Hello,

We hire out machines to contractors who strip and break concrete inside buildings. Our customers want the operator away from the dust and the falling pieces. Please design us a remote-controlled demolition machine that carries a hydraulic breaker with a blow of at least 200 J. We expect to take 30 a year.

It has to get in by itself, through a doorway 900 mm wide and 2,100 mm high, at 2 km/h or better over broken floors. Our trailer bed is 3.2 m long, and the machine may weigh 1,900 kg with its breaker.

At work the breaker's point must reach 4.4 m from the machine's centre, in any direction, without moving the machine. It must carry tools of up to 200 kg and stay upright with one at full reach to the side. Rooms are tight, so it may not stand wider than 2.2 m while it works.

Sites give us 380 V three-phase through a five-pole 32 A socket to IEC 60309. The motor rating is 11 kW. Expect concrete dust, water spray and rubble landing on the machine. If the mains, the operator's link or a hose fails, nothing may drop or roll away. There must be a stop on the machine as well as on the operator's control.

Our fitters work with ordinary tools, often on site. Parts that wear must come off without cutting or welding.

We are aiming at a works cost of about 70,000 euros each. At this number we don't want to pay for expensive tooling.

Regards,
Plant manager

# The design

## A narrow door and a long reach

The doorway limits the width to 900 mm, yet a 200 kg tool must hang several metres to one side. The trailer limits the folded length to 3.2 m. These three limits set the layout.

| Question | Chosen | Alternative, and why it loses |
|---|---|---|
| Reach | Three-part arm, second part telescopic by 550 mm | A fixed arm of equal reach folds to about 2.81 + 0.55 = 3.36 m, too long for the trailer. One cut back to 4.4 m would fit, but has no reach to spare and can't feed the breaker straight along the arm |
| Stability | Four fold-down outriggers | Tracks at the full 900 mm: about 960 kg of chassis and turret × 0.45 m = 430 kg m, against 200 kg × 3.7 m = 740 kg m from the tool alone. It tips |
| Working all round | Endless slewing ring with rotary union | A limited swing saves the union, but leaves a sector that needs the machine moved |
| Arm drives | Hydraulic cylinders | Electric screws need a second power system; the breaker needs oil anyway |
| Structure | Welded plate | Cast arms need large patterns, spread over only 30 machines a year |

With arm 1 turned 40° forward from its folded position, arm 2 raised to its stop and the telescope out, the reach is 245 + 510 + 1,870 + 2,290 = about 4.9 m.

Each outrigger's sole lies flat when the leg has turned 103°. The stance is then 1.91 m over the flat soles and 1.99 m over their turned-up tips.

## One socket feeds everything

An 11 kW motor draws 22 A. It turns a 28 cm³ pump at 1,460 rpm, which gives 40 l/min. At 180 bar that would be 12 kW, so the pump has a power limiter. The 250 J breaker takes 35 l/min × 150 bar = 8.8 kW. All axes share this flow, so each has its full speed only when it moves alone.

## What each axis needs and gets

The loads assume a 200 kg tool centred 0.6 m beyond its pivot, and estimated arm masses of 120, 130 and 60 kg. Forces are at 180 bar, but for arm 3 and tilt at 130 bar, where their reliefs stand.

| Axis | Needs | Has |
|---|---|---|
| Slew | 12.8 kN m × sin 5° = 1.1 kN m on a sloping floor | 3 kN m |
| Arm 1 | 11.5 kN m | 119 kN × 112 mm = 13.3 kN m at its weak end |
| Arm 2 | 9.5 kN m | 90 kN × 232 mm = 21 kN m at its weak end |
| Telescope | about 3 kN of weight, and 35 kN × 0.15 = 5 kN of friction in the pads | 22 kN drawing in |
| Arm 3 | 3.3 kN m | 40.5 kN × 117 mm = 4.7 kN m at its weak end |
| Tool tilt | 1.2 kN m | 2.7 kN m pushing and 1.6 kN m drawing in, at its weak end |
| Outrigger | about 12 kN on one foot, with the arm out over a corner | 69 kN × 129 mm / 620 mm = 14 kN with the sole flat, but 69 kN × 114 mm / 647 mm = 12 kN with the leg fully down. That leaves nothing in hand: the load there must be worked out, and a larger bore chosen if it stands |
| Tracks | 7.7 kN on a 30° ramp | 2 × 900 N m / 137.5 mm = 13 kN |

The slew motor drives the ring through 17 and 80 teeth. The 12.8 kN m tilting moment puts about 4 × 12.8 / (16 × 0.45) = 7 kN on the worst of the inner ring's sixteen M12 screws.

The operator steers by eye, so the joints have no encoders. That saves cost and exposed cables.

## Pivots that live in dust

The main pins are 40 mm, those of links and legs 30 mm. Arm 1's cylinder pulls 132 kN at the 200 bar relief, which is 66 kN / 1,250 mm² = 53 MPa of shear in its pin. Bending governs: in the turret's wide fork it is 66 kN × 46 mm / 6.2 cm³ = 490 MPa, so the pin's steel must be quenched and tempered to 750 MPa yield. The arm's links turn on their pins in greased, flanged bronze bushes. A slit cone under each cap locks the pin in its fork, so the bush wears and the fork does not.

Welded forks vary in width. At foot and elbow, shim rings chosen at assembly set 0.5 mm of play a side.

## A telescope that can be readjusted

The inner tube is 127 × 101.6 × 12.7 mm, milled on four faces. It runs through eight acetal pads, whose centres are 345 mm apart along the arm. Arm 3 at its 130 bar relief puts 40.5 kN × 249 mm = 10.1 kN m on the wrist; over a section modulus of 137 cm³ that is about 74 MPa. The same moment puts 29 kN on the pads. The worst pose is estimated at 80 kN, still to be tested; that would mean up to 80 kN × 345 mm = 28 kN m and 200 MPa in the tube. So each pad carrier is backed over its whole face.

Two carriers are fixed. The other two lie on shims that slide in from the mouth, so the folded outer tube need not be accurate and wear is taken up without drawing the tube.

## Tracks

Rubber tracks of 72 mm pitch run on twelve-tooth sprockets. At 300°/s they give 0.83 × 12 × 72 mm = 0.72 m/s, or 2.6 km/h, and take 37 l/min. A grease cylinder tensions each idler. Let back 37 mm, it frees the track for changing.

## Materials and processes at 30 a year

| Pieces | Material | Process, and what it asks |
|---|---|---|
| Hull, turret, arms, legs, cradle | S355 | Laser or plasma cut, bent, welded; pivots bored after welding |
| Inner tube, arm 3 tube | S355 hollow section | Sawn, then milled |
| Bosses, caps | S355 | Turned |
| Pins | 42CrMo4 | Turned, quenched and tempered, induction hardened, ground |
| Bushes | Phosphor bronze | Turned, pressed in |
| Sprockets | Wear steel, 450 HB | Plasma cut; flat, bolted on |
| Pinion | 16MnCr5 | Hobbed, case hardened |
| Road wheels, tyres | A356, natural rubber | Sand cast with drafted ribs; tyre moulded on |
| Wear pads, wipers | Acetal, NBR | Sawn; laser cut from sheet |

The cost aim decides for cut plate. Only the road wheels and their tyres earn a pattern and a mould, at 12 × 30 = 360 a year. Cylinders, motors, pump, valves, slewing ring, union, tracks and breaker are bought.

## Hoses and cables

One valve bank in the chassis serves tracks and legs; one under the hood serves slew, arm and breaker. Only pressure, return, drain, load signal, 24 V and the data bus cross the union. Hoses slide through rubber-lined clamps on arms 1 and 2, then hang in free loops, because telescope and wrist change their length. The loops can catch on rubble. This stays open: a guard or guide for them must be drawn before release. A torn hose would throw oil at up to 200 bar, and a sleeve round it would tear too. So the manual and a sign on each hood door tell everyone to stay well clear of the arm's reach while the motor runs.

The mains inlet and stop button stand under a steel roof between two cheeks, with a cleat for the trailing cable.

## Assembly and service

The hull is welded, then faced and tapped for the deck. Outriggers and track units go on first; then power pack, tank, cooler, valves and switchgear go into the open chassis. The turret follows with its ring and deck, then arms 1 and 2, and arm 3 with the breaker already on it. The hood closes over the finished hoses. Pins come out after one central screw. Hatches, hood doors and deck covers are screwed on.

## Check against the brief

- **Doorway:** met. Width 2 × (270 + 112 + 9.5 + 8) = 799 mm over the wear strips on the folded feet; height about 1.89 m, under 2.1 m.
- **Trailer:** met, about 2.81 m folded on a 3.2 m bed.
- **Mass:** 1,570 kg estimated. The sum of the pieces runs about 120 kg higher, still under 1,900 kg. To be weighed.
- **Reach, all round:** met, 4.9 m ahead and to the sides, where 4.4 m is asked. Straight to the rear the arm must be carried higher to pass over the mast and its light, which still gives about 4.7 m.
- **Stance:** met, 1.99 m over the feet's tips, within 2.2 m.
- **200 kg tool:** by calculation every axis lifts it, arm 1 with only about 15 % in hand; to be proved by a test lift. That margin is unsure, as arm 3's two cylinders alone take 31.5 kg of its assumed 60 kg. The arms' masses must first be summed from their pieces, and arm 1's cylinder enlarged if they use it up. Tipping is estimated at about 290 kg at full reach to the side; to be tested.
- **Breaker:** met, 250 J against at least 200 J.
- **Travel:** met by calculation on a level floor, 2.6 km/h against 2 km/h; over broken floors to be tested.
- **Supply:** met, 380 V, 11 kW, 22 A through a 32 A inlet.
- **Failure of mains, radio or hose:** load-holding valves on every cylinder and spring brakes on slew and tracks; to be tested.
- **Stops:** met, on machine and control box.
- **Dust, water, rubble:** sealed electrical boxes and steel guards, but none yet for the hose loops at arm 3, where one must be drawn; to be tested.
- **Service:** met for pads, wipers, pins, tracks, sprockets and the wear strips under the outriggers' feet. Each strip is 8 mm thick and held by two M6 screws, whose heads lie 2 mm deep; a welded one would have to be cut off. That is still so for the soles, which also bear on the floor: missed, until screwed-on wear plates are drawn for them. Renewing the pads means drawing the inner tube out, and pressed bushes need a press or puller.
- **Works cost:** not costed; a costing against the 70,000 euros is due before release. Cut plate, bought hydraulics and the absence of encoders serve it.

The highest stresses in the welded parts are estimated at 260 MPa beside arm 1's cylinder pin, up to 200 MPa in the telescope's inner tube and 195 MPa in arm 3's head and tube, all at relief pressure, in steel of 345 to 355 MPa yield. Strain there must be measured before series build, and the welds' fatigue under the breaker's blows, not yet calculated, worked out before that. Arm 3 has 345 / 195 = 1.77 against yield, where 1.5 is usual for arms that carry loads. At 200 bar it would bear 300 MPa and have only 1.15, and heavier plate out there would cost tipping margin. So the reliefs of arm 3 and tilt, also those in their load-holding valves, stand at 130 bar.

Arm 1 misses the usual 1.5, with 345 / 260 = 1.33. Beside its cylinder pin each side is 15.9 + 25.4 = 41.3 mm thick, and needs about 41.3 × 260 / 230 = 46.7 mm. Inward, 5.4 mm more a side would narrow the 50.8 mm gap to the 40 mm of the rod that swings through it; outward, the hoses and their clamp lie close against the side. Before release the thicker plate, a longer pin and the hoses' way past them must be worked out together. The added weight stays inside the outriggers and costs no tipping margin. The model still has the thinner plate.

design.py (build123d, millimetres) builds the pieces and their assembly, and ends with product, the parts list, where each made piece names the folder of its shop programs. Part 1 of 5:

FILE: design.py
"""Tracked demolition robot with a telescopic three-part arm, four outriggers and a hydraulic breaker."""

import math
from collections import namedtuple
from functools import cache

from build123d import *


# Stock plate
T2, T3, T5, T6, T8, T10, T13, T16, T19, T25, T38 = 1.9, 3.04, 4.76, 6.35, 7.94, 9.53, 12.7, 15.88, 19.05, 25.4, 38.1
PITCH = {3: 0.5, 4: 0.7, 5: 0.8, 6: 1, 8: 1.25, 10: 1.5, 12: 1.75, 16: 2, 20: 2.5, 24: 3}
FINE = 1.5  # the pitch of sensors, breather and glands
CLEAR = {3: 3.2, 4: 4.5, 5: 5.5, 6: 6.6, 8: 9, 10: 11, 12: 13.5, 16: 17.5, 20: 22}
WELD_PLAY = 0.4
SLEEVE, SPACER, GUARD, SUCTION = (57.15, 5.5), (11.112, 2), (53.975, 4.76), (38.1, 3)  # stock tube: diameter, wall

# Pivots: ground pins in flanged bronze bushes. Pressing closes a bush by half of the pin's play.
# The cap drives a slit cone between pin and fork, so that the pin stands still in the fork without squeezing it.
Pivot = namedtuple("Pivot", "pin seat boss bush cap cap_t screw depth eye cone")
BIG = Pivot(pin=40, seat=48, boss=69.85, bush=40, cap=72, cap_t=8, screw=16, depth=32, eye=66, cone=12)
SMALL = Pivot(pin=30, seat=36, boss=57.15, bush=26, cap=56, cap_t=6, screw=12, depth=24, eye=56, cone=8)
PIN_PLAY, PRESS, BUSH_FLANGE, SIDE_PLAY, EYE_PLAY, PIN_HEAD = 0.1, 0.07, 2, 0.5, 0.5, 6
# The welded forks of foot and elbow vary by up to 2 in width. A shim ring between each bush and its cheek, chosen from none to 2 thick, sets SIDE_PLAY.
SHIM_RING = (50, 1)  # DIN 988: outside, and the middle thickness
EYE_FLOAT = 1  # more play a side for arm 1's cylinder in the turret, so that it lines up with the shimmed arm
CONE_SLOPE, CONE_SLIT, CAP_RISE, PIN_SHORT, GREASE_WAY = math.tan(math.radians(12)), 2.381, 0.7, 1.5, 4

# Chassis
LENGTH, WIDTH = 1394, 780
HULL_OUT, FLOOR_TOP, SHELF_Z, PANEL_TOP, DECK_TOP, COVER_TOP = 190, 226, 316, 598, 606, 648
HULL_IN, SHELF_TOP, DECK_Z = HULL_OUT - T10, SHELF_Z + T6, DECK_TOP - T19
PANEL_IN, WALL_OUT = WIDTH / 2 - T5, LENGTH / 2 - T3
WALL_IN = WALL_OUT - T6
EAR_X, EAR_TOP, EAR_SLOT = 752, 503, (717, 397)
GRILLE_PITCH, GRILLE_SLOT = (31, 16), (25, 10)
GRILLES = [((-514, 447), 9, 13), ((481, 466), 12, 5)]
HATCH, HATCH_Z, HATCH_SCREW_X = (312, 200), 446, 142
HULL_TOOLING = [(x, 445) for x in (-665, -220, 220, 665)]  # for the fixture on which the sides' edges are broken
RIB_X, DECK_SCREW_Y, DECK_HALF = 260, (215, 255, 320), (312, 347)
DECK_LAND, LAND_RISE, DECK_BAR = 335, 3, (12.7, 10)  # the deck lies on the ribs' lands and on a bar along each hull side, all faced in one cut after welding
DECK_SINK, PAD_SINK, PAD_SUNK = 26.9, 19.4, 3  # countersinks: ISO 10642 M12, and M6 lying PAD_SUNK deep
COVER_X, COVER_Y, COVER_TAB, COVER_END_SCREW = 305, 380, (288, 322), (250, 615)
INTAKE_R, INTAKE_SLOT, INTAKE_PITCH, INTAKE_ROWS = 145, 11, 18.5, 15  # the motor's air
BELLY_HALF, BELLY_Z, BELLY_X, BELLY_SCREWS = 118, 103, (-765, -700, -570, -290, -200, -135), [(x, y) for x in (-738, -162) for y in (-80, 80)]

# Tracks: rubber track 180 x 72 x 40. Its pitch holds at the steel cords, CORDS outside its inner face: 12 pitches go round the sprocket there.
TRACK_Y, TRACK_W, TRACK_LINKS, CARCASS, CORDS, GROUSER, HORN = 295, 180, 40, 14, 11.5, 6, 22
DRUM_R, TYRE_R, SPROCKET_TEETH = 126, 114, 12
DRIVE_AT = (-509, DRUM_R + CARCASS + GROUSER)
WHEELS_AT = [(-163, TYRE_R + CARCASS + GROUSER), (176, TYRE_R + CARCASS + GROUSER), (517, DRIVE_AT[1])]
CROSS_AT, CROSS_D = [(-328, 178), (340, 178)], 44.45
CROSS_BORE, CROSS_SLOT = CROSS_D + 0.15, 2  # the frames are bored after welding; the rear hole is a slot, for the axles' spacing
BEAM_GAP, BEAM_BOTTOM, BEAM_TOP, BEAM_TOP_L = 39, 62, 151, 210
GUIDE_TOP, GUIDE_END, GUIDE_R = 225, 600, 75  # the idler's closed guide lies between its wheels, inside the track's horns
BEAM_IN, BEAM_OUT = TRACK_Y - BEAM_GAP / 2 - T10, TRACK_Y + BEAM_GAP / 2 + T10
MOUNT_OUT, CROSS_HALF = BEAM_IN - T25, BEAM_OUT - 0.5
HOUSING_D, HOUSING_HALF, BEARING = 70, 38, (25, 52, 23)  # sealed spherical roller bearing 22205
BEARING_SEAT, JOURNAL = BEARING[1] - 0.02, BEARING[0] + 0.01  # N7, k6
WHEEL_W, WHEEL_HUB, WHEEL_RIM, WHEEL_CROWN, WHEEL_RIBS = 55, 45, 84, 90, 8
AXLE_HALF = HOUSING_HALF + WHEEL_HUB - 1
HUB_D, HUB_CIRCLE, HUB_SCREWS, CASE_D, CASE_CIRCLE, CASE_SCREWS = 150, 88, 9, 135, 79, 8
HUB_FACE, DRUM_FLANGE, DRUM_W = TRACK_Y - T19 / 2, 40, 87
DRUM_BORE, DRUM_NECK, DRUM_RIM = HUB_D / 2 + 0.1, (DRUM_R - HORN - 4, 30), DRUM_R - 18
TENSION_Z, TENSION_X, TENSION_L, TENSION_NIPPLE, SLIDER_SCREW = 124, 230, 140, 86, -120
LET_BACK, TAKE_UP = 37, 19  # the idler's travel: let back, it gives the slack that lifts the horns over a wheel

# Outriggers, in the leg's plane: outward and up from its pivot
LEG_X, LEG_PIVOT, LEG_HALF, LEG_FORK = 838, (270, 255), 52.5, 57.8
LEG_RAM_BASE, LEG_RAM_EYE, LEG_RANGE = (-65, 180), (45, 680), (0, 110)
LEG_HEEL, LEG_TOE, FOOT_W = (58, -45), (112, 548), 170
SOLE_LEAN, HEEL_STRIP = 13, (FOOT_W - 16, 22)
HEEL_AT, HEEL_SCREWS = (LEG_TOE[0] + T10, LEG_TOE[1] + HEEL_STRIP[1] / 2 + 2), (-64, 64)
HEEL_SUNK, HEEL_SINK = 2, 17.4  # how deep the heads of its M6 screws lie, and their countersink
FOOT_FACETS = [(58, 0), (118, SOLE_LEAN), (46, 55)]
LEG_TOOLING = [(20, 100), (50, 590)]  # for the boring fixture
LEG_COVERS = [(0, 238), (442, 150)]
LEG_DOWN = 90 + SOLE_LEAN  # the soles lie flat on the floor
WEB_Z = 340
BRACKET_IN = LEG_X - LEG_FORK - T13
MAST, MAST_WALL, MAST_Z = 38.1, 3, (250, 1015)
# The mains come in through a sealed box beside the mast, under a steel roof and between two steel cheeks
ENTRY_AT, ENTRY, ENTRY_FLOOR, ENTRY_FEET = (-80, 600), (106, 220, 80), 4, [(x, y) for x in (-30, 30) for y in (-80, 80)]
ENTRY_LID_SCREWS, PANEL_UNITS, PANEL_FEET = [(x, y) for x in (-47, 47) for y in (-104, 104)], [(0, -50), (0, 55)], [(-33, -33), (33, 33)]
PANEL_W, PANEL_Z, CHEEK_END, CHEEK_FOOT = -2 * (ENTRY_AT[0] + MAST / 2 + T6), (LEG_PIVOT[1] + LEG_RAM_BASE[1] + 40, 720), 965, 290
PANEL_BEND, CLEAT_Z, CLEAT_FEET, DUCT_Z = 11, 330, [(-32, 0), (32, 0)], (545, 593)

# Slew: four-point ball ring with inner teeth
RING_R, RING_Z, RACE_R, RING_TOP = 290, 626, 245, 660
RING_SPIGOT, SEAT_DEPTH, SEAT_PLAY = 284, 3, 0.05  # each ring stands in a milled seat, whose outer wall centres it
DECK_SEAT, TURRET_SEAT = (194, RACE_R + SEAT_PLAY), (RACE_R - 2, RING_SPIGOT + SEAT_PLAY)
RING_NIPPLES, RING_NIPPLE_Z, GEAR_NIPPLE = (0, 135), 643, (-75, 185)  # for the race, and over the teeth
OUTER_CIRCLE, INNER_CIRCLE, RING_SCREWS = 272, 225, 16
MODULE, RING_TEETH, PINION_TEETH, BACKLASH = 5, 80, 17, 0.3
PINION_X, PINION_Z, PINION_W, PINION_RECESS = MODULE * (RING_TEETH - PINION_TEETH) / 2, 609, 50, 11
SPLINES, PINION_BORE, SPLINE_D, SPLINE_W = 8, 42, 48, 8  # ISO 14 spline 8 x 42 x 48, centred on its bore
PINION_WASHER, PINION_POCKET = (52, 4, 8), 54
SLEW_PILOT, SLEW_FLANGE = 100, 104
UNION_D, UNION_CIRCLE, STEM_D, STEM_FLATS, FORK_PLAY = 120, 76, 90, 70, 0.5
UNION_PILOT, DRIVER_SCREWS = UNION_D + 2 * SEAT_PLAY, [(x, side * y) for x, y in ((-72, 45), (10, 54)) for side in (-1, 1)]

# Turret and hood
TURRET_R, TURRET_TOP = 300, 698
TURRET_Z = TURRET_TOP - T25
TRAY = [(135, TURRET_TOP), (488, TURRET_TOP), (631, 868), (631, 1103)]
TRAY_DRAINS = [(x, TURRET_TOP, w) for x in (340, 450) for w in (-200, 200)]  # they also take the fixture's screws
HOOD_IN, HOOD_SLOT, HOOD_BAND, HOOD_R = 290 - T3, 92, 65, 6
HOOD_NOSE, HOOD_BROW, HOOD_TAIL = (-42, 793), (173, 1001), (636, 1055)
HOOD_HEM, HOOD_FOOT = 718, (-14, 30)
HOOD_RISE = HOOD_R + HOOD_BAND * math.sin(math.radians(45))
HOOD_SCREWS, DOOR_SCREWS, ROOF_SPAN = [(160, 718), (381, 718)], [(277, 962), (488, 987)], (125, 470)
DOOR_SILL, DOOR_HOOKS, CLINCH_HOLE = [(110, 790), (470, 775)], (80, 280), 8.7
SIGN_AT, SIGN = (330, 860), (200, 100, 1)

# Arm: each link in its own plane, from its pivot. The ranges are those that the cylinders' strokes give.
FOOT_AT, RAM1_BASE = (-245, 765), (585, 977)
ELBOW, RAM1_EYE, RAM2_BASE = (60, 870), (-25, 245), (-70, 472)
ARM1_DISCS = [(0, 0, 60), (295, 415, -300), (*ELBOW, 47), (-33, 410, 157), (-403, 45, -335)]
ARM1_IN, ARM1_RANGE = 50.8, (-64, 46)
ARM1_CLAMPS = [((20, 716), -28), ((-63, 308), 12)]
# Its three webs end on one another and on the bosses, and close a box from the cylinders' eyes to the elbow
ARM1_BACK, ARM1_BROW = [(93, 842), (-9, 440), (-9, 395)], [(3.3, 537), (-112, 617), (25, 798), (34.5, 842)]
ARM1_SHIN = [(-31, 21), (-54, 62), (-87, 185), (-148, 318), (-22.5, 417)]
ARM2_SLOPE, ARM2_RANGE, AXIS_V, TUBE_SPAN, RAM2_EYE, LUG_IN = 1.2, (-46, 18), 90, (-1143, -100), (-1077, -66), 20.5
LUG_TAIL = [(86, 12, 70), (180, 2), (180, 0)]  # behind the cylinder's pin, and under the tube: each lug runs out flat into the wall
INNER, INNER_SPAN, REACH = (127, 101.6), (-1300, -135), 550
INNER_WALL = T13
# The inner tube runs on its four milled faces, through pads that stand still in the outer tube, two on each of four carriers. The lower and the
# near carrier lie on the wall. The other two are screwed down on a shim of their whole size: the thickest that slides in from the mouth
SKIM, RUN_FROM = 1, -1170
RUN = [size - 2 * SKIM for size in INNER]
PAD, PAD_PLAY, PAD_SCREWS, MOUTH_PAD_U, TAIL_PAD_U = (100, 50.8, 9.525), 0.05, [(-38, 0), (38, 0)], -1085, -740
CARRIER_SHIM = 1.52  # the middle gauge
LOWER_SCREWS, NEAR_SCREWS, LOCK_SCREWS = ([(u, side * 13) for side in (-1, 1)] for u in (-835, -960, -1028))
ROOM = [size / 2 + PAD_PLAY + PAD[2] + T8 for size in RUN]
TUBE_TOP, TUBE_CORNER, FORK = AXIS_V + ROOM[0] + T8, 38, ROOM[1] + T8
SHIMMED_FORK = FORK - SHIM_RING[1]
COLLAR_U, COLLAR_RIM = TUBE_SPAN[0] + T25, 13
WIPER_T, WIPER_GRIP, WIPER_DEPTH, WIPER_SCREWS = 3, 0.3, 12, [(side * v, w) for v, w in ((90, 18), (40, 78)) for side in (-1, 1)]
SPINE = [(-1018, TUBE_TOP), (-920, 240), (-112, 240), (-35, 205)]
SPINE_IN, GUARD_SPAN, GUARD_SCREW_U = 24.5, (-825, -178), (-800, -500, -220)
ARM2_CLAMP, CLAMP_PITCH, CLAMP_RISE, CLAMP_W, LINER_T = ((-1058, 69), -20), 68, 42, 28, 4
WRIST, RAM3_EYE = (-1403, 190), (-1281, -28)
ARM3_LEAN, ARM3_RANGE, ARM3_TUBE, ARM3_SPAN = -3.8, (-7, 105), 76.2, (-803, -14)
RAM3_BASE, RAM4_BASE, LINK_AT, TOOL_AT = (106, -840), (-110, 17), (5, -815), (0, -927)
ARM3_HEAD = [(0, 0, 50), (*RAM4_BASE, 32), (-85, -75, -55), (-16, -160, 10), (16, -160, 10)]
DOUBLER_INSET, DOUBLER_TOP, DOUBLER_FOOT = 4, -15, (-35.7, -38)  # room for its weld; where it ends on the boss, and on the tube's corner
ARM3_SADDLES = [((0, 0), BIG.boss + WELD_PLAY), (LINK_AT, SMALL.boss + WELD_PLAY)]
NARROW, STRAP_V = INNER[1] / 2, -620
LINK_L, COUPLER_L, COUPLER_R, COUPLER_IN, TILT_RANGE = 221, 205, 38, 28, (-3, 120)

# Tool, from the tilt pivot
HITCH_EYE, HITCH_TIE, ADAPTER_PINS = (0, -248), (-30, -82), [(72, -10), (72, -258)]
ADAPTER_IN, FLANGE_U, TOOL_V, FLANGE = NARROW + T16 + 0.5, 183, -116, (356, 260)
FLANGE_SCREWS = [(v, w) for v in (-110, 0, 110) for w in (-110, 110)]
BREAKER_HALF, BREAKER_HEAD, SHIM = 75, 12, T2  # the breaker goes in with play, which a shim at each screw then takes up
CRADLE_U, CRADLE_IN, CRADLE_L, CRADLE_RIB_V = FLANGE_U + T16 + T19, BREAKER_HALF + SHIM, 787, 55
CRADLE_SCREWS = [(140, 114), (140, -114), (752, 72), (752, -72)]
NOSE_L, CHISEL_D, CHISEL_TIP = 926, 50, 1142
NOSE_RECESSES = [(799, 46, 18), (845, 44, 14)]  # over the chisel's grease point, and over the pin that holds its bush
CHISEL_TAIL, CHISEL_STROKE, RETAINER_AT, RETAINER = 640, 30, (815, 30), (20, 84)
LOCK_PIN, LOCK_W = (6, 90), -32  # spring pin ISO 8752 through front head and retainer

# Power pack and equipment
MOTOR_AT, MOTOR_HEIGHT, MOTOR_FEET, MOTOR_CIRCLE = 185, 160, [(x, y) for x in (108, 318) for y in (-127, 127)], 150  # IEC 160M B35
MOTOR_Z = FLOOR_TOP + T19 + MOTOR_HEIGHT
BELL_L, PUMP_SCREW_Y = 180, 73  # SAE B two-bolt flange
PUMP_L, PUMP_SHAFT, SUCTION_SCREWS = 190, (25.4, 46), [(x, y) for x in (-15.1, 15.1) for y in (-29.35, 29.35)]  # SAE B-B shaft; SAE 1-1/4 inch flange
RAIL_X, RAIL_SCREW_X = 213, (205, 275)
TANK_X, TANK, TANK_SCREWS = -492, (300, 250, 345), [(x, y) for x in (-178, 178) for y in (-90, 90)]
FILTER_AT, BREATHER_AT, PROBE_AT, FILTER_SCREWS = (-70, -55), (-80, 70), (120, -95), [(-48, 0), (48, 0)]
SUCTION_OUT, SUCTION_IN, SUCTION_BEND, SUCTION_DROP = 45, 35, 76, 65
DRAIN, DRAIN_L, DRAIN_THREAD, DRAINS_AT, SUMP_AT = 25.4, 16, 16, [(-55, 60), (-55, 100), (-60, 215), (60, 315)], (92, 85)  # ports ISO 9974 M16 x 1.5
HAND_HOLE, HAND_HOLE_AT, HAND_HOLE_CIRCLE, SUMP_HOLE = 130, (62, 25), 75, 40
COOLER_AT, COOLER_FEET = (-514, -335), [(x, y) for x in (-158, 158) for y in (0, 60)]
CABINET_AT, CABINET, MOUNT_H, CABINET_FEET = (497, -270), (370, 150, 225), 15, [(x, y) for x in (-168, 168) for y in (-40, 40)]
SWITCHGEAR = {"Earth terminal": (152, 12, 50), "Circuit breaker": (122, 45, 100), "Contactor": (76, 45, 125), "Soft starter": (30, 45, 130), "Phase monitor": (-5, 23, 90),
              "Safety relay": (-29, 23, 110), "Valve relay": (-51, 18, 90), "Fuse block": (-75, 27, 70), "Power supply": (-123, 65, 125)}  # place, width, height
GEAR_SCREWS, CABINET_FLOOR, FOOT_T = [(0, -60), (0, 60)], 4, 6
CABINET_LID_SCREWS = [(x, y) for x in (-178, 178) for y in (-68, 68)]
BOX_AT, BOX, BOX_FEET = (0, -272), (200, 140, 50), [(x, y) for x in (-110, 110) for y in (-45, 45)]
BOARD, BOARD_Z, BOARD_SCREWS = (150, 110, 1.6), 11, [(x, y) for x in (-70, 0, 70) for y in (-50, 50)]
BOX_GLANDS, GLAND_Z, PEG_X = (-28, 0, 28), 20, 70.4
PLUG_PEGS = [(PEG_X, y) for y in BOX_GLANDS] + [(-PEG_X, y) for y in (*BOX_GLANDS[::2], -8.35, 8.35)]  # Micro-Fit 3.0 headers
LID_SCREWS = [(x, y) for x in (-94, 94) for y in (-64, 64)]
BANK_AT, UPPER_BANK_AT, BANK_FEET, SECTION = (0, 270), (350, 890), [(x, y) for x in (-140, 140) for y in (-35, 35)], 32
RECEIVER_AT, RECEIVER_FEET = (480, 290), [(-95, 0), (95, 0)]
LEG_HOSE_AT, MAST_LEADS_AT, MAINS_AT, STOP_LEAD_AT, EARTH_AT, GROMMET_HOLE = (162, 500), (0, 575), (-101, 572), (-59, 572), (-145, 572), 32
ENTRY_GLANDS = {25: MAINS_AT, 16: STOP_LEAD_AT}


# ---------------------------------------------------------------- sketches and features

def polar(radius, angle):
    return radius * math.cos(math.radians(angle)), radius * math.sin(math.radians(angle))


def circle_of(radius, count, first=0):
    return [polar(radius, first + k * 360 / count) for k in range(count)]


def moved(spots, by):
    return [(x + by[0], y + by[1]) for x, y in spots]


def heading(a, b):
    return math.degrees(math.atan2(b[1] - a[1], b[0] - a[0]))


def outline(corners):
    """A face through corners (x, y), or (x, y, radius) where they are rounded."""
    with BuildSketch() as sketch:
        with BuildLine():
            Polyline([c[:2] for c in corners], close=True)
        make_face()
        for x, y, radius in (c for c in corners if len(c) == 3):
            fillet(sketch.vertices().sort_by_distance((x, y, 0))[0], radius)
    return sketch.sketch


def pad(width, height, radius=0, at=(0, 0)):
    with BuildSketch() as sketch:
        with Locations(at):
            RectangleRounded(width, height, radius) if radius else Rectangle(width, height)
    return sketch.sketch


def slots(length, width, spots, angle=0):
    with BuildSketch() as sketch:
        with Locations(*spots):
            SlotOverall(length, width, rotation=angle)
    return sketch.sketch


def band(discs):
    """The face inside a string laid anticlockwise round discs (x, y, radius); a negative radius makes a hollow."""
    ways = [heading(a, b) - math.degrees(math.acos((a[2] - b[2]) / math.dist(a[:2], b[:2]))) for a, b in zip(discs, discs[1:] + discs[:1])]
    on = lambda disc, angle: Vector(disc[:2]) + Vector(polar(disc[2], angle))
    with BuildSketch() as sketch:
        with BuildLine():
            for k, disc in enumerate(discs):
                sweep = (ways[k] - ways[k - 1]) % 360 - (360 if disc[2] < 0 else 0)
                ThreePointArc(on(disc, ways[k - 1]), on(disc, ways[k - 1] + sweep / 2), on(disc, ways[k]))
                Line(on(disc, ways[k]), on(discs[(k + 1) % len(discs)], ways[k]))
        make_face()
    return sketch.sketch


def folded(line, t, radius):
    """The section of a strip that has one face along line and its thickness on the right of it."""
    ways = [heading(a, b) for a, b in zip(line, line[1:])]
    near, far = [], []
    for point, before, after in zip(line, ways[:1] + ways, ways + ways[-1:]):
        turn = (after - before + 180) % 360 - 180
        radii = [(), ()] if not turn else [(radius,), (radius + t,)][::1 if turn > 0 else -1]
        near.append((*point, *radii[0]))
        far.append((*moved([point], polar(t / math.cos(math.radians(turn / 2)), before + turn / 2 - 90))[0], *radii[1]))
    return outline(far + near[::-1])


def bend(plane, a, b, angle, t, radius):
    """Adds a bend along the edge a-b of a sheet that lies to its left. Returns the flange's plane: x from b to a, y outward."""
    a, b = plane.from_local_coords(a), plane.from_local_coords(b)
    axis = Axis(a + plane.z_dir * (t + radius if angle > 0 else -radius), (a - b) * angle)
    revolve(Face(Wire.make_polygon([a, b, b + plane.z_dir * t, a + plane.z_dir * t])), axis, abs(angle))
    return Plane(axis.position + (b - axis.position).rotate(axis, abs(angle)), x_dir=a - b, z_dir=plane.z_dir.rotate(Axis((0, 0, 0), axis.direction), abs(angle)))


def flange(plane, a, b, angle, t, radius, length):
    """Adds a bend and a square flange after it."""
    on = bend(plane, a, b, angle, t, radius)
    extrude(on * pad(math.dist(a, b), length, at=(math.dist(a, b) / 2, length / 2)), t)
    return on


def turned(profile):
    """Adds the body of revolution of a profile (radius, z)."""
    revolve(Plane.XZ * outline(profile), Axis.Z)


def holes(d, spots, plane=Plane.XY, depth=None):
    with Locations(plane), Locations(*spots):
        Hole(d / 2, depth)


def blind_taps(d, depth, spots, plane):
    """Tapped holes below a plane, each with its core hole and the drill's point."""
    core, end = (d - PITCH[d]) / 2, depth + 3 * PITCH[d]
    section = Plane.XZ * outline([(0, 0), (d / 2, 0), (d / 2, -depth), (core, -depth), (core, -end), (0, -end - 0.6 * core)])
    for spot in spots:
        place = plane.location * Pos(*spot)
        revolve(place * section, Axis.Z.located(place), mode=Mode.SUBTRACT)


def block(xs, ys, zs, mode=Mode.ADD):
    with Locations((min(xs), min(ys), min(zs))):
        Box(*(max(span) - min(span) for span in (xs, ys, zs)), align=Align.MIN, mode=mode)


def round_bar(d, start, way, length, mode=Mode.ADD):
    with Locations(Plane(start, z_dir=way)):
        Cylinder(d / 2, length, align=(Align.CENTER, Align.CENTER, Align.MIN), mode=mode)


def gear_face(teeth, tip, root, thinner):
    """Involute teeth of 20 degrees, the first on +x."""
    pitch = MODULE * teeth / 2
    base = pitch * math.cos(math.radians(20))
    roll = lambda r: math.degrees(math.tan(math.acos(min(base / r, 1))) - math.acos(min(base / r, 1)))
    half = lambda r: 90 / teeth - math.degrees(thinner / 2 / pitch) + roll(pitch) - roll(r)
    radii = [max(base, root) + (tip - max(base, root)) * k / 4 for k in range(5)]
    corner = math.pi * MODULE / 4 + thinner / 2 - (pitch - root) * math.tan(math.radians(20))  # of the hob, which rounds the root
    rounding = [(math.hypot(root, s), 180 / teeth - math.degrees(math.atan(s / root) + (corner - blunt - s) / pitch)) for s, blunt in ((0, 0.4), (4, 0.3), (8, 0.2), (13, 0.1))] + [(base, half(base))]
    foot = rounding[0][1] if root < base else half(root)
    with BuildSketch() as sketch:
        with BuildLine():
            for at in (k * 360 / teeth for k in range(teeth)):
                for side in (-1, 1):
                    Spline([polar(r, at + side * half(r)) for r in radii])
                    if root < base:
                        Spline([polar(r, at + side * angle) for r, angle in rounding])
                ThreePointArc(polar(tip, at - half(tip)), polar(tip, at), polar(tip, at + half(tip)))
                ThreePointArc(polar(root, at + foot), polar(root, at + 180 / teeth), polar(root, at + 360 / teeth - foot))
        make_face()
    return sketch.sketch


X, Y, Z = Vector(1, 0, 0), Vector(0, 1, 0), Vector(0, 0, 1)
CUT = Mode.SUBTRACT


# ---------------------------------------------------------------- pins, bushes and bosses

def cone_radius(size, depth):
    """Of the taper, so deep under the cap."""
    return size.pin / 2 - 1.2 - (size.cone - depth) * CONE_SLOPE


def pin(size, length):
    """A headed pin for a fork that is length wide; its other end is tapered for the cone and tapped for the cap's screw."""
    r, head, end = (size.pin - PIN_PLAY) / 2, size.pin / 2 + 4, length / 2
    taper = [(cone_radius(size, depth), end + CAP_RISE - depth) for depth in (size.cone + 1, CAP_RISE + PIN_SHORT)]
    with BuildPart() as piece:
        turned([(0, -end - PIN_HEAD), (head - 1, -end - PIN_HEAD), (head, -end - PIN_HEAD + 1), (head, -end), (r, -end), (r, taper[0][1] - 0.7), *taper, (0, end - PIN_SHORT)])
        blind_taps(size.screw, size.depth, [(0, 0)], Plane.XY.offset(end - PIN_SHORT))
    return piece.part


def cone(size):
    r = size.pin / 2
    with BuildPart() as piece:
        turned([(cone_radius(size, 0), 0), (r, 0), (r, 0.5 - size.cone), (r - 0.3, -size.cone), (cone_radius(size, size.cone), -size.cone)])
        block((0, r + 1), (-CONE_SLIT / 2, CONE_SLIT / 2), (-size.cone, 0), CUT)
    return piece.part


def make_large_cone():
    return cone(BIG)


def make_small_cone():
    return cone(SMALL)


PIN_L = {"main": 2 * (FORK + T16), "elbow": 2 * (FORK + T25), "arm": 2 * (NARROW + T16), "lug": 2 * (LUG_IN + T13), "short": ARM3_TUBE + 2 * T10,
         "adapter": 2 * (ADAPTER_IN + T13), "leg": 2 * (LEG_FORK + T13), "foot": 2 * LEG_HALF}


def make_main_pin():
    return pin(BIG, PIN_L["main"])


def make_elbow_pin():
    return pin(BIG, PIN_L["elbow"])


def make_arm_pin():
    return pin(BIG, PIN_L["arm"])


def make_lug_pin():
    return pin(BIG, PIN_L["lug"])


def make_link_pin():
    return pin(SMALL, PIN_L["arm"])


def make_short_pin():
    return pin(SMALL, PIN_L["short"])


def make_adapter_pin():
    return pin(SMALL, PIN_L["adapter"])


def make_leg_pin():
    return pin(SMALL, PIN_L["leg"])


def make_foot_pin():
    return pin(SMALL, PIN_L["foot"])


def cap(d, t, screw):
    with BuildPart() as piece:
        turned([(CLEAR[screw] / 2, 0), (d / 2, 0), (d / 2, t - 1.5), (d / 2 - 1.5, t), (CLEAR[screw] / 2, t)])
    return piece.part


def make_large_cap():
    return cap(BIG.cap, BIG.cap_t, BIG.screw)


def make_small_cap():
    return cap(SMALL.cap, SMALL.cap_t, SMALL.screw)


def bush(size, grease_way=None):
    bore, seat, rim = size.pin / 2, (size.seat + PRESS) / 2, size.seat / 2 + 4
    with BuildPart() as piece:
        turned([(bore + 0.5, -size.bush), (seat - 0.5, -size.bush), (seat, 1 - size.bush), (seat, 0), (rim, 0), (rim, BUSH_FLANGE),
                (bore + 0.5, BUSH_FLANGE), (bore, BUSH_FLANGE - 0.5), (bore, 0.5 - size.bush)])
        if grease_way:
            round_bar(GREASE_WAY, (0, 0, grease_way), X, rim, CUT)
    return piece.part


KNUCKLE_WAY = COUPLER_IN + T13 / 2  # the knuckle's bushes are greased through the coupler's plates


def make_large_bush():
    return bush(BIG)


def make_small_bush():
    return bush(SMALL, KNUCKLE_WAY - boss_half(NARROW))


def boss_half(fork):
    return fork - SIDE_PLAY - BUSH_FLANGE


def boss(size, half, hole=6, at=0):
    """A tube for bushes, with a cross hole: tapped for a grease nipple, or a plain way for the grease."""
    bore, r = size.seat / 2, size.boss / 2
    with BuildPart() as piece:
        turned([(bore + 1, -half), (r - 0.5, -half), (r, 0.5 - half), (r, half - 0.5), (r - 0.5, half), (bore + 1, half), (bore, half - 1), (bore, 1 - half)])
        round_bar(hole, (0, 0, at), X, r + 1, CUT)
    return piece.part


EYE_BOSS_HALF = (boss_half(NARROW) - LUG_IN) / 2


def make_main_boss():
    return boss(BIG, boss_half(SHIMMED_FORK))


def make_wrist_boss():
    return boss(BIG, boss_half(NARROW))


def make_link_boss():
    return boss(SMALL, boss_half(NARROW))


def make_eye_boss():
    return boss(SMALL, EYE_BOSS_HALF, GREASE_WAY, KNUCKLE_WAY - LUG_IN - EYE_BOSS_HALF)


def make_leg_boss():
    return boss(SMALL, boss_half(LEG_FORK))


def plain(width, height, t, radius=0):
    with BuildPart() as piece:
        extrude(pad(width, height, radius), t)
    return piece.part


def sleeve(d, wall, length):
    with BuildPart() as piece:
        round_bar(d, (0, 0, 0), Z, length)
        holes(d - 2 * wall, [(0, 0)])
    return piece.part


# ---------------------------------------------------------------- chassis

def make_hull_floor():
    with BuildPart() as piece:
        extrude(pad(2 * BRACKET_IN, 2 * HULL_IN), T8)
        holes(8, moved(TANK_SCREWS, (TANK_X, 0)) + BELLY_SCREWS)
        holes(SUMP_HOLE, moved([SUMP_AT], (TANK_X, 0)))
        holes(CLEAR[12], [(MOTOR_AT + x, y) for x in RAIL_SCREW_X for _, y in MOTOR_FEET[:2]])
        extrude(slots(160, 70, [(-255, 0)], 90), T8, mode=CUT)  # for the travel motors' hoses
        holes(20, [(600, 0)])
    return piece.part


BELLY_LINE = list(zip(BELLY_X, (FLOOR_TOP - T8, FLOOR_TOP - T8, BELLY_Z, BELLY_Z, FLOOR_TOP - T8, FLOOR_TOP - T8)))
BELLY_BEND = 10


def make_belly_guard():
    """Covers the travel motors' hoses."""
    with BuildPart() as piece:
        extrude(Plane.XZ * folded(BELLY_LINE, T10, BELLY_BEND), BELLY_HALF, both=True)
        holes(CLEAR[8], BELLY_SCREWS)
        holes(SUMP_HOLE, moved([SUMP_AT], (TANK_X, 0)))
    return piece.part


def make_belly_rib():
    """Closes the guard's side and props it against the floor; it is notched for the travel motor's ports and the cross axle."""
    front, *keel, rear = BELLY_LINE[1:5]
    with BuildPart() as piece:
        extrude(outline([(*front, 2), *((*knee, BELLY_BEND) for knee in keel), (*rear, 2)]), T8)
        for (x, z), width, under in ((DRIVE_AT, 96, 18), (CROSS_AT[0], 54, 27)):
            extrude(pad(width, 200, 16, (x, z - under + 100)), T8, mode=CUT)
    return piece.part


def make_hull_side():
    bottom, top = FLOOR_TOP - T8, DECK_Z - LAND_RISE
    with BuildPart() as piece:
        extrude(outline([(-BRACKET_IN, bottom), (-430, bottom, 10), (-375, 135, 30), (400, 135, 30), (520, bottom, 30), (BRACKET_IN, bottom), (BRACKET_IN, SHELF_Z), (WALL_IN, SHELF_Z),
                         (WALL_IN, top), (-WALL_IN, top), (-WALL_IN, SHELF_Z), (-BRACKET_IN, SHELF_Z)]), T10)
        extrude(pad(2 * DECK_HALF[0] + WELD_PLAY, 2 * DECK_BAR[1], at=(0, DECK_Z)), T10, mode=CUT)  # for the deck bar
        for x, width in ((-480, 320), (0, 380), (480, 320)):  # ways for air and hoses
            extrude(pad(width, 170, 40, (x, 445)), T10, mode=CUT)
        holes(CROSS_D + WELD_PLAY, CROSS_AT)
        holes(CLEAR[6], HULL_TOOLING)
    return piece.part


def make_deck_bar(stock=0):
    """stock: on its top, until the hull is faced."""
    return plain(2 * DECK_HALF[0], DECK_BAR[0], DECK_BAR[1] + stock)


def make_motor_rail():
    with BuildPart() as piece:
        extrude(pad(290, 50, 5, (RAIL_X, 0)), T19)
        holes(12, [(x, 0) for x, y in MOTOR_FEET if y > 0] + [(x, 0) for x in RAIL_SCREW_X])
    return piece.part


def make_cross_axle():
    with BuildPart() as piece:
        round_bar(CROSS_D, (0, 0, -CROSS_HALF), Z, 2 * CROSS_HALF)
        for way in (Z, -Z):
            blind_taps(SMALL.screw, SMALL.depth, [(0, 0)], Plane(way * CROSS_HALF, z_dir=way))
    return piece.part


def make_front_sleeve():
    return sleeve(*SLEEVE, MOUNT_OUT - T19 - HULL_OUT)


def make_rear_sleeve():
    return sleeve(*SLEEVE, BEAM_IN - HULL_OUT)


def shelf(side, tapped):
    with BuildPart() as piece:
        extrude(pad(2 * WALL_IN, PANEL_IN - HULL_OUT, at=(0, side * (PANEL_IN + HULL_OUT) / 2)), T6)
        holes(6, tapped)
    return piece.part


def make_near_shelf():
    return shelf(-1, moved(COOLER_FEET, COOLER_AT) + moved(BOX_FEET, BOX_AT) + moved(CABINET_FEET, CABINET_AT))


def make_far_shelf():
    return shelf(1, moved(BANK_FEET, BANK_AT) + moved(RECEIVER_FEET, RECEIVER_AT))


def make_deck_rib(stock=0):
    """stock: on the deck's land, until the hull is faced and tapped."""
    top = DECK_Z - LAND_RISE
    with BuildPart() as piece:
        extrude(outline([(HULL_OUT, SHELF_TOP), (PANEL_IN, SHELF_TOP), (PANEL_IN, top), (DECK_LAND, top), (DECK_LAND, DECK_Z + stock), (HULL_OUT, DECK_Z + stock)]), T25)
        extrude(pad(135, 170, 30, ((HULL_OUT + PANEL_IN) / 2, 435)), T25, mode=CUT)
        if not stock:
            blind_taps(12, 30, [(y, 0) for y in DECK_SCREW_Y], Plane((0, DECK_Z, T25 / 2), x_dir=X, z_dir=Y))
    return piece.part


def end_wall(rear):
    half = [(HULL_IN, FLOOR_TOP), (HULL_IN, SHELF_Z), (PANEL_IN, SHELF_Z), (PANEL_IN, DECK_Z), (340, DECK_Z), (340, 628, 8)]
    with BuildPart() as piece:
        extrude(outline(half + [(-c[0], *c[1:]) for c in half[::-1]]), T6)
        holes(6, [(side * COVER_END_SCREW[0], COVER_END_SCREW[1]) for side in (-1, 1)])
        holes(30, [(side * (LEG_PIVOT[0] + LEG_RAM_BASE[0]), LEG_PIVOT[1] + LEG_RAM_BASE[1]) for side in (-1, 1)])  # for the spanner
        holes(GROMMET_HOLE, [(side * LEG_HOSE_AT[0], LEG_HOSE_AT[1]) for side in (-1, 1)])
        if rear:  # the motor's fan draws outside air over its whole face
            for z in (INTAKE_PITCH * (k - INTAKE_ROWS // 2) for k in range(INTAKE_ROWS)):
                length = round(math.sqrt(INTAKE_R ** 2 - z ** 2)) - 5
                extrude(slots(length, INTAKE_SLOT, [(side * (5 + length / 2), MOTOR_Z + z) for side in (-1, 1)]), T6, mode=CUT)
            holes(GROMMET_HOLE, [MAST_LEADS_AT, MAINS_AT, STOP_LEAD_AT])
            holes(6, [EARTH_AT])
    return piece.part


def make_front_wall():
    return end_wall(False)


def make_rear_wall():
    return end_wall(True)


def make_bracket_plate():
    (y, z), (ram_y, ram_z) = LEG_PIVOT, moved([LEG_PIVOT], LEG_RAM_BASE)[0]
    with BuildPart() as piece:
        extrude(band([(y, z, 48), (ram_y, ram_z, 40), (-ram_y, ram_z, 40), (-y, z, 48)]), T13)
        holes(SMALL.pin, [(y, z), (ram_y, ram_z), (-ram_y, ram_z), (-y, z)])
    return piece.part


def make_bracket_web():
    with BuildPart() as piece:
        extrude(folded([(77, 0), (77, 112), (-77, 112), (-77, 0)], T8, 18), LEG_FORK, both=True)
    return piece.part


@cache
def make_near_panel():
    radius, x = 6, LENGTH / 2
    top = PANEL_TOP - T5 - radius
    half = [(EAR_X, SHELF_Z, 3), (EAR_X, EAR_TOP, 40), (x, EAR_TOP, 10), (x, top)]
    with BuildPart() as piece:
        extrude(outline(half + [(-c[0], *c[1:]) for c in half[::-1]]), T5)
        extrude(slots(100, 26, [EAR_SLOT, (-EAR_SLOT[0], EAR_SLOT[1])], 90), T5, mode=CUT)
        extrude(pad(*HATCH, 24, (0, HATCH_Z)), T5, mode=CUT)
        with BuildSketch():
            for centre, columns, rows in GRILLES:
                with Locations(centre), GridLocations(*GRILLE_PITCH, columns, rows):
                    SlotOverall(*GRILLE_SLOT)
        extrude(amount=T5, mode=CUT)
        flange(Plane.XY, (x, top), (-x, top), -90, T5, radius, 30)
    return piece.part


def make_far_panel():
    with BuildPart() as piece:
        mirror(make_near_panel(), Plane.XY)
    return piece.part


def make_hatch():
    with BuildPart() as piece:
        extrude(pad(HATCH[0] - 4, HATCH[1] - 4, 22), T5)
        holes(CLEAR[6], [(-HATCH_SCREW_X, 0), (HATCH_SCREW_X, 0)])
    return piece.part


def make_hatch_tab():
    with BuildPart() as piece:
        extrude(pad(54, 120, 5, (14, 0)), T6)
        holes(6, [(0, 0)])
    return piece.part


def ring_seat(radii, z):
    """Cuts the seat of a ring of the slewing bearing, from z upward."""
    revolve(Plane.XZ * pad(radii[1] - radii[0], SEAT_DEPTH, at=(sum(radii) / 2, z + SEAT_DEPTH / 2)), Axis.Z, mode=CUT)


def make_deck():
    with BuildPart() as piece:
        extrude(pad(2 * DECK_HALF[0], 2 * DECK_HALF[1], 10), T19)
        ring_seat(DECK_SEAT, T19 - SEAT_DEPTH)
        holes(UNION_PILOT, [(0, 0)])
        holes(10, circle_of(UNION_CIRCLE, 4, 45))
        holes(CLEAR[12], circle_of(INNER_CIRCLE, RING_SCREWS))
        holes(6, [(a * COVER_TAB[0], b * COVER_TAB[1]) for a in (-1, 1) for b in (-1, 1)])
        with Locations(*[(a * RIB_X, b * y, T19) for a in (-1, 1) for b in (-1, 1) for y in DECK_SCREW_Y]):
            CounterSinkHole(CLEAR[12] / 2, DECK_SINK / 2, counter_sink_angle=90)
    return piece.part


def make_deck_cover():
    radius = 3
    x0, x1, y = COVER_X + T3 + radius, WALL_OUT - radius, COVER_Y - T3 - radius
    drop = COVER_TOP - T3 - radius - PANEL_TOP
    short = drop - (DECK_TOP - PANEL_TOP) - T3 - radius
    with BuildPart() as piece:
        extrude(outline([(x0, -y), (x1, -y), (x1, y), (x0, y)]), T3)
        for a, b in (((x0, -y), (x1, -y)), ((x1, -y), (x1, y)), ((x1, y), (x0, y))):
            flange(Plane.XY, a, b, -90, T3, radius, drop)
        inner = flange(Plane.XY, (x0, y), (x0, -y), -90, T3, radius, short)
        for at in (y - COVER_TAB[1], y + COVER_TAB[1]):
            flange(inner, (at + 25, short), (at - 25, short), 90, T3, radius, 25)
        for side in (-1, 1):
            round_bar(CLEAR[6], (COVER_TAB[0], side * COVER_TAB[1], 0), -Z, 60, CUT)
            round_bar(CLEAR[6], (x1, side * COVER_END_SCREW[0], COVER_END_SCREW[1] - COVER_TOP + T3), X, 20, CUT)
    return piece.part


def make_mast():
    with BuildPart() as piece:
        extrude(pad(MAST, MAST, 2 * MAST_WALL), MAST_Z[1] - MAST_Z[0])
        extrude(pad(MAST - 2 * MAST_WALL, MAST - 2 * MAST_WALL, MAST_WALL), MAST_Z[1] - MAST_Z[0], mode=CUT)
    return piece.part


def make_mast_panel():
    """The entry box's back and roof."""
    (low, top), (y, z), back = PANEL_Z, ENTRY_AT, Plane.YZ.offset(BRACKET_IN + T6)
    with BuildPart() as piece:
        extrude(Pos(0, y, 0) * (Plane.XZ * folded([(CHEEK_END - 15, top), (BRACKET_IN + T6, top), (BRACKET_IN + T6, low)], T6, PANEL_BEND)), PANEL_W / 2, both=True)
        holes(6, moved(ENTRY_FEET, ENTRY_AT), back, T6)
        for d, at in ENTRY_GLANDS.items():
            holes(d + 12, [at], back, T6)
    return piece.part


def make_entry_cheek():
    """Stands on the outrigger bracket, and reaches further back than inlet, stop button and cleat."""
    (low, top), behind = PANEL_Z, LEG_X + LEG_FORK + T13
    with BuildPart() as piece:
        extrude(outline([(BRACKET_IN, low), (behind, low), (behind, CHEEK_FOOT), (CHEEK_END, CHEEK_FOOT, 20), (CHEEK_END, top + T6, 12), (BRACKET_IN, top + T6, PANEL_BEND + T6)]), T6)
    return piece.part


def make_entry_duct():
    """Covers the cables from the entry box to the hull, and is open below so that it drains."""
    (low, top), near, far = DUCT_Z, MAINS_AT[0] - 22, STOP_LEAD_AT[0] + 22
    with BuildPart() as piece:
        extrude(folded([(far, low), (far, top), (near, top), (near, low)], T3, 4), BRACKET_IN - WALL_OUT)
    return piece.part


def make_cleat_pad():
    with BuildPart() as piece:
        extrude(pad(PANEL_W - 16, 60, 5), T8)
        holes(8, CLEAT_FEET)
    return piece.part


LAMP_Y, ANTENNA_X = 45, 58


def make_mast_top():
    with BuildPart() as piece:
        extrude(pad(104, 130, 10, (24, 0)), T6)
        holes(6, [(0, -LAMP_Y), (0, LAMP_Y), (ANTENNA_X, 0)])
    return piece.part


# ---------------------------------------------------------------- outriggers

FOOT_LINE = [LEG_TOE]
for facet, lean in FOOT_FACETS:
    FOOT_LINE += moved(FOOT_LINE[-1:], polar(facet, 90 + lean))
FOOT_R = 12


def make_leg_side():
    with BuildPart() as piece:
        extrude(outline([(-52, -50, 45), (34, -50), (50, -62, 3), LEG_HEEL, LEG_TOE, (*FOOT_LINE[1], FOOT_R), (*FOOT_LINE[2], FOOT_R), FOOT_LINE[3], (2, 700, 30)]), T8)
        holes(SMALL.boss + WELD_PLAY, [(0, 0)])
        holes(SMALL.pin, [LEG_RAM_EYE])
        holes(CLEAR[8], LEG_TOOLING)
    return piece.part


def make_lower_leg_cover():
    return plain(LEG_COVERS[0][1], 2 * (LEG_HALF - T8), T6)


def make_upper_leg_cover():
    return plain(LEG_COVERS[1][1], 2 * (LEG_HALF - T8), T6)


def make_foot():
    with BuildPart() as piece:
        extrude(folded(FOOT_LINE, T10, FOOT_R), FOOT_W / 2, both=True)
        fillet([e for e in piece.edges().filter_by(GeomType.LINE) if abs(e.length - T10) < 0.01 and min(math.dist(tuple(e.center())[:2], end) for end in FOOT_LINE[::3]) < T10], 15)
        for z in HEEL_SCREWS:
            round_bar(6, (LEG_TOE[0], HEEL_AT[1], z), X, T10, CUT)
    return piece.part


def make_heel_strip():
    """A wear strip across the foot's heel, screwed on so that it can be renewed."""
    with BuildPart() as piece:
        extrude(pad(*HEEL_STRIP, 4), T8)
        with Locations(*[(x, 0, T8) for x in HEEL_SCREWS]):
            CounterSinkHole(CLEAR[6] / 2, HEEL_SINK / 2, counter_sink_angle=90)
    return piece.part


# ---------------------------------------------------------------- track units

def make_beam_side(stock=0):
    """stock: across the axles' holes, until the welded frame is bored."""
    (front, _), (middle, _), idler = WHEELS_AT
    with BuildPart() as piece:
        extrude(outline([(-362, BEAM_BOTTOM, 10), (GUIDE_END, BEAM_BOTTOM, GUIDE_R), (GUIDE_END, GUIDE_TOP, GUIDE_R), (305, GUIDE_TOP, 30), (middle + 69, 185, 40), (middle - 39, 185, 20), (middle - 59, BEAM_TOP, 10),
                         (front + 59, BEAM_TOP, 10), (front + 39, 185, 20), (front - 39, 185, 20), (front - 59, BEAM_TOP, 10), (-273, BEAM_TOP, 10), (-293, 220, 15), (-362, 220, 15)]), T10)
        holes(HOUSING_D + WELD_PLAY, WHEELS_AT[:2])
        holes(CROSS_BORE - stock, CROSS_AT[:1])
        extrude(slots(CROSS_BORE + CROSS_SLOT - stock, CROSS_BORE - stock, CROSS_AT[1:]), T10, mode=CUT)
        for x, z, d in ((*idler, HOUSING_D + WELD_PLAY), (idler[0] + SLIDER_SCREW, TENSION_Z, CLEAR[12])):  # the idler's guide, and the slot for its clamping screw
            extrude(slots(LET_BACK + TAKE_UP + d, d, [(x + (TAKE_UP - LET_BACK) / 2, z)]), T10, mode=CUT)
        holes(22, [(TENSION_X + TENSION_NIPPLE, TENSION_Z)])  # for the grease gun
    return piece.part


def make_beam_sole():
    return plain(860, BEAM_GAP, T6)


def make_beam_top():
    return plain(BEAM_TOP_L, BEAM_GAP, T6)

def make_tension_stop():
    with BuildPart() as piece:
        extrude(outline([(BEAM_BOTTOM + T6, -BEAM_GAP / 2), (BEAM_TOP, -BEAM_GAP / 2), (BEAM_TOP, BEAM_GAP / 2), (BEAM_BOTTOM + T6, BEAM_GAP / 2)]), T13)
        holes(12.5, [(TENSION_Z, 0)])
    return piece.part


def make_motor_spacer():
    with BuildPart() as piece:
        extrude(outline([(-354, 72, 8), (-298, 72, 8), (-298, 148, 8), (-354, 148, 8)]), T25)
    return piece.part


def make_motor_plate():
    with BuildPart() as piece:
        extrude(band([(*DRIVE_AT, 98), (-322, 92, 32), (*CROSS_AT[0], 40)]), T19)
        holes(CASE_D + 2, [DRIVE_AT])
        holes(CLEAR[10], moved(circle_of(CASE_CIRCLE, CASE_SCREWS), DRIVE_AT))
        holes(CROSS_BORE, CROSS_AT[:1])
    return piece.part


SLIDER_TAIL = TENSION_X + TENSION_L - WHEELS_AT[2][0]


def make_idler_slider():
    tail, z = SLIDER_TAIL, TENSION_Z - WHEELS_AT[2][1]
    with BuildPart() as piece:
        extrude(outline([(48, -48, 44), (48, 48, 44), (-40, 48, 20), (-70, 4, 10), (tail, 4, 3), (tail, -48, 3)]), T38)
        holes(HOUSING_D, [(0, 0)])
        holes(12, [(SLIDER_SCREW, z)])
        round_bar(CLEAR[12], (tail, z, T38 / 2), X, 14, CUT)
    return piece.part


def make_wheel_housing():
    r, seat, half = (HOUSING_D + PRESS) / 2, BEARING_SEAT / 2, HOUSING_HALF
    side = [(r, half - 2), (r - 1, half), (seat + 0.5, half), (seat, half - 0.5), (seat, half - BEARING[2]), (seat - 3, half - BEARING[2])]
    with BuildPart() as piece:
        turned(side + [(x, -z) for x, z in side[::-1]])
    return piece.part


def make_wheel_axle():
    r, shoulder, half = JOURNAL / 2, HOUSING_HALF - BEARING[2], AXLE_HALF
    side = [(r + 3, shoulder), (r, shoulder), (r, half - 1), (r - 1, half), (0, half)]
    with BuildPart() as piece:
        turned(side + [(x, -z) for x, z in side[::-1]])
        for way in (Z, -Z):
            blind_taps(SMALL.screw, SMALL.depth, [(0, 0)], Plane(way * half, z_dir=way))
    return piece.part


WHEEL_NOSE, WHEEL_NOSE_R, WHEEL_WEB, WHEEL_PLAY, TYRE_EDGE = 2, 16.5, (16, 26), 0.05, 6
WHEEL_FACE = WHEEL_NOSE + WHEEL_W
RIM_LINE = [(WHEEL_RIM, WHEEL_NOSE), (WHEEL_RIM, WHEEL_NOSE + 3), (WHEEL_CROWN, WHEEL_NOSE + 12), (WHEEL_CROWN, WHEEL_FACE - 12), (WHEEL_RIM, WHEEL_FACE - 3), (WHEEL_RIM, WHEEL_FACE)]
BACK_POCKET = [(29, WHEEL_NOSE), (30, WHEEL_WEB[0], 3), (73, WHEEL_WEB[0], 3), (74, WHEEL_NOSE)]
FRONT_POCKET = [(75, WHEEL_FACE), (73, WHEEL_WEB[1], 3), (30, WHEEL_WEB[1], 3), (28.5, WHEEL_HUB)]


def wheel_ribs(wheel):
    """Drafted ribs, blended into hub, web and rim."""
    with BuildSketch(Plane.XY.offset(WHEEL_WEB[1] - 1)) as ribs:
        with PolarLocations(51.5, WHEEL_RIBS):
            Rectangle(53, 7)
    for rib in ribs.sketch.faces():
        extrude(rib, 16, taper=3)
    flanks = [face for face in wheel.faces().filter_by(GeomType.PLANE) if 0.01 < face.normal_at().Z < 0.1]
    fillet([edge for face in flanks for edge in face.edges() if edge.bounding_box().min.Z < WHEEL_WEB[1] + 14], 2.5)


def make_road_wheel():
    bore = (BEARING[0] + WHEEL_PLAY) / 2
    with BuildPart() as piece:
        turned([(bore, 0.5), (bore + 0.5, 0), (WHEEL_NOSE_R, 0), (WHEEL_NOSE_R, WHEEL_NOSE), *BACK_POCKET, *RIM_LINE, *FRONT_POCKET, (bore, WHEEL_HUB)])
        wheel_ribs(piece)
    return piece.part


def make_tyre():
    with BuildPart() as piece:
        turned(RIM_LINE[::-1] + [(TYRE_R, WHEEL_NOSE, TYRE_EDGE), (TYRE_R, WHEEL_FACE, TYRE_EDGE)])
    return piece.part


def make_sprocket():
    tooth = outline([(DRUM_R - 6, -18), (DRUM_R + 16, -7, 4), (DRUM_R + 16, 7, 4), (DRUM_R - 6, 18)])
    with BuildPart() as piece:
        with BuildSketch():
            Circle(DRUM_R)
            with PolarLocations(0, SPROCKET_TEETH, 180):
                add(tooth)
        extrude(amount=T19)
        holes(HUB_D + 2, [(0, 0)])
        holes(CLEAR[10], circle_of(HUB_CIRCLE, HUB_SCREWS))
    return piece.part


def make_drive_drum():
    bore, (neck, step), rim = DRUM_BORE, DRUM_NECK, DRUM_RIM
    with BuildPart() as piece:
        turned([(bore, 1), (bore + 1, 0), (neck, 0), (neck, step), (DRUM_R - 2, step), (DRUM_R, step + 2), (DRUM_R, DRUM_W - 2), (DRUM_R - 2, DRUM_W),
                (rim + 2, DRUM_W), (rim, DRUM_W - 2), (rim, DRUM_FLANGE), (bore, DRUM_FLANGE)])
        holes(CLEAR[10], circle_of(HUB_CIRCLE, HUB_SCREWS))
    return piece.part


# ---------------------------------------------------------------- turret

SLEW_SCREWS = moved(circle_of(SLEW_FLANGE / math.sqrt(2), 4, 45), (PINION_X, 0))


def make_turret_plate():
    with BuildPart() as piece:
        round_bar(2 * TURRET_R, (0, 0, 0), Z, T25)
        ring_seat(TURRET_SEAT, 0)
        holes(12, circle_of(OUTER_CIRCLE, RING_SCREWS, 180 / RING_SCREWS) + SLEW_SCREWS)
        holes(STEM_D + 4, [(0, 0)])
        holes(SLEW_PILOT, [(PINION_X, 0)])
        holes(8, DRIVER_SCREWS)
        holes(6, [GEAR_NIPPLE])
    return piece.part


def make_turret_cheek():
    with BuildPart() as piece:
        extrude(outline([(-285, TURRET_TOP), (*TRAY[1], 8), (*TRAY[2], 8), (TRAY[2][0], 1100, 10), (152, 1046, 30), (-95, 810, 20), (-303, 810, 45), (-303, 735, 30)]), T16)
        extrude(outline([(-10, 745, 25), (192, 745, 25), (192, 980, 35), (-10, 816, 25)]), T16, mode=CUT)  # for hoses, and for a spanner on the slew motor's ports
        extrude(pad(120, 70, 25, (300, 757)), T16, mode=CUT)  # for the hoses that cross the turret
        holes(BIG.pin, [FOOT_AT, RAM1_BASE])
        holes(6, moved(BANK_FEET + BOX_FEET, UPPER_BANK_AT))
    return piece.part


def make_turret_tray():
    top = TRAY[3][1]
    with BuildPart() as piece:
        extrude(folded(TRAY, T5, 8), HOOD_IN, both=True)
        round_bar(2 * TURRET_R, (0, TURRET_Z, 0), Y, 50, CUT)
        for w in (side * y for side in (-1, 1) for y in DECK_SCREW_Y[:2]):  # to reach the deck's screws
            round_bar(30, (RIB_X, TURRET_Z, w), Y, 50, CUT)
        for spot in TRAY_DRAINS:
            round_bar(CLEAR[6], spot, -Y, T5, CUT)
        round_bar(32, (*RAM1_BASE, 0), X, 60, CUT)  # for the grease gun
        for side in (-1, 1):
            extrude(Plane.YZ.offset(TRAY[3][0] - 1) * outline([(top - 52, side * HOOD_IN), (top, side * HOOD_IN), (top, side * (HOOD_IN - 52))]), T5 + 2, mode=CUT)
    return piece.part


def make_hood_lug():
    with BuildPart() as piece:
        extrude(outline([(140, TURRET_TOP), (400, TURRET_TOP), (400, 736, 5), (140, 736, 5)]), T10)
        holes(8, HOOD_SCREWS)
    return piece.part


@cache
def make_near_hood():
    slope, front = heading(HOOD_BROW, HOOD_TAIL), heading(HOOD_NOSE, HOOD_BROW)
    mitre = (HOOD_RISE - 2.5) * math.tan(math.radians(front - slope) / 2)
    top = HOOD_IN - HOOD_RISE - HOOD_SLOT
    foot = [(HOOD_FOOT[0], HOOD_HEM, 3), (HOOD_FOOT[0], TURRET_TOP + 0.5, 3), (HOOD_FOOT[1], TURRET_TOP + 0.5, 3), (HOOD_FOOT[1], HOOD_HEM, 3)]
    with BuildPart() as piece:
        extrude(outline([(HOOD_NOSE[0], HOOD_HEM, 5), *foot, (125, HOOD_HEM, 5), (135, 694, 5), (490, 694, 10), (HOOD_TAIL[0], 866, 10), HOOD_TAIL, HOOD_BROW, HOOD_NOSE]), T3)
        extrude(outline([(*DOOR_SILL[0], 30), (*DOOR_SILL[1], 40), (563, 888, 40), (563, 968, 25), (215, 935, 40)]), T3, mode=CUT)
        holes(CLEAR[8], HOOD_SCREWS)
        holes(CLINCH_HOLE, DOOR_SCREWS)
        for a, b, before, after in ((HOOD_TAIL, HOOD_BROW, mitre, HOOD_RISE * math.tan(math.radians(slope))), (HOOD_BROW, HOOD_NOSE, 0, mitre)):
            length = math.dist(a, b)
            facet = bend(Plane.XY, a, b, -45, T3, HOOD_R)
            extrude(facet * outline([(0, 0), (length, 0), (length + after, HOOD_BAND), (-before, HOOD_BAND)]), T3)
            flange(facet, (length + after, HOOD_BAND), (-before, HOOD_BAND), -45, T3, HOOD_R, top)
    return piece.part


def make_far_hood():
    with BuildPart() as piece:
        mirror(make_near_hood(), Plane.XY)
    return piece.part


def make_hood_roof():
    return plain(ROOF_SPAN[1] - ROOF_SPAN[0], 2 * HOOD_SLOT, T3)


def make_hood_door():
    with BuildPart() as piece:
        extrude(outline([(45, 760, 50), (485, 742, 60), (598, 875, 60), (598, 1016, 40), (190, 972, 60)]), T2)
        holes(CLEAR[6], DOOR_SCREWS)
    return piece.part


def make_warning_sign():
    """Glued to each hood door."""
    return plain(*SIGN, 5)


def make_door_hook():
    """Wedges behind the sill as the door slides down."""
    knee = round(T3 / math.tan(math.radians(25)), 1) + 0.1
    with BuildPart() as piece:
        extrude(folded([moved([(knee, 0)], polar(24, 155))[0], (knee, 0), (30, 0)][::-1], T2, 2), 15, both=True)
    return piece.part


def splines(width, radius):
    with BuildSketch() as sketch:
        with PolarLocations(radius - 3, SPLINES):
            Rectangle(6, width)
    return sketch.sketch


def make_pinion():
    pitch = MODULE * PINION_TEETH / 2
    with BuildPart() as piece:
        extrude(gear_face(PINION_TEETH, pitch + MODULE, pitch - 1.25 * MODULE, BACKLASH), PINION_W)
        holes(PINION_BORE, [(0, 0)])
        round_bar(PINION_POCKET, (0, 0, 0), Z, PINION_RECESS, CUT)
        extrude(splines(SPLINE_W, SPLINE_D / 2), PINION_W, mode=CUT)
    return piece.part


def make_pinion_washer():
    return cap(*PINION_WASHER)
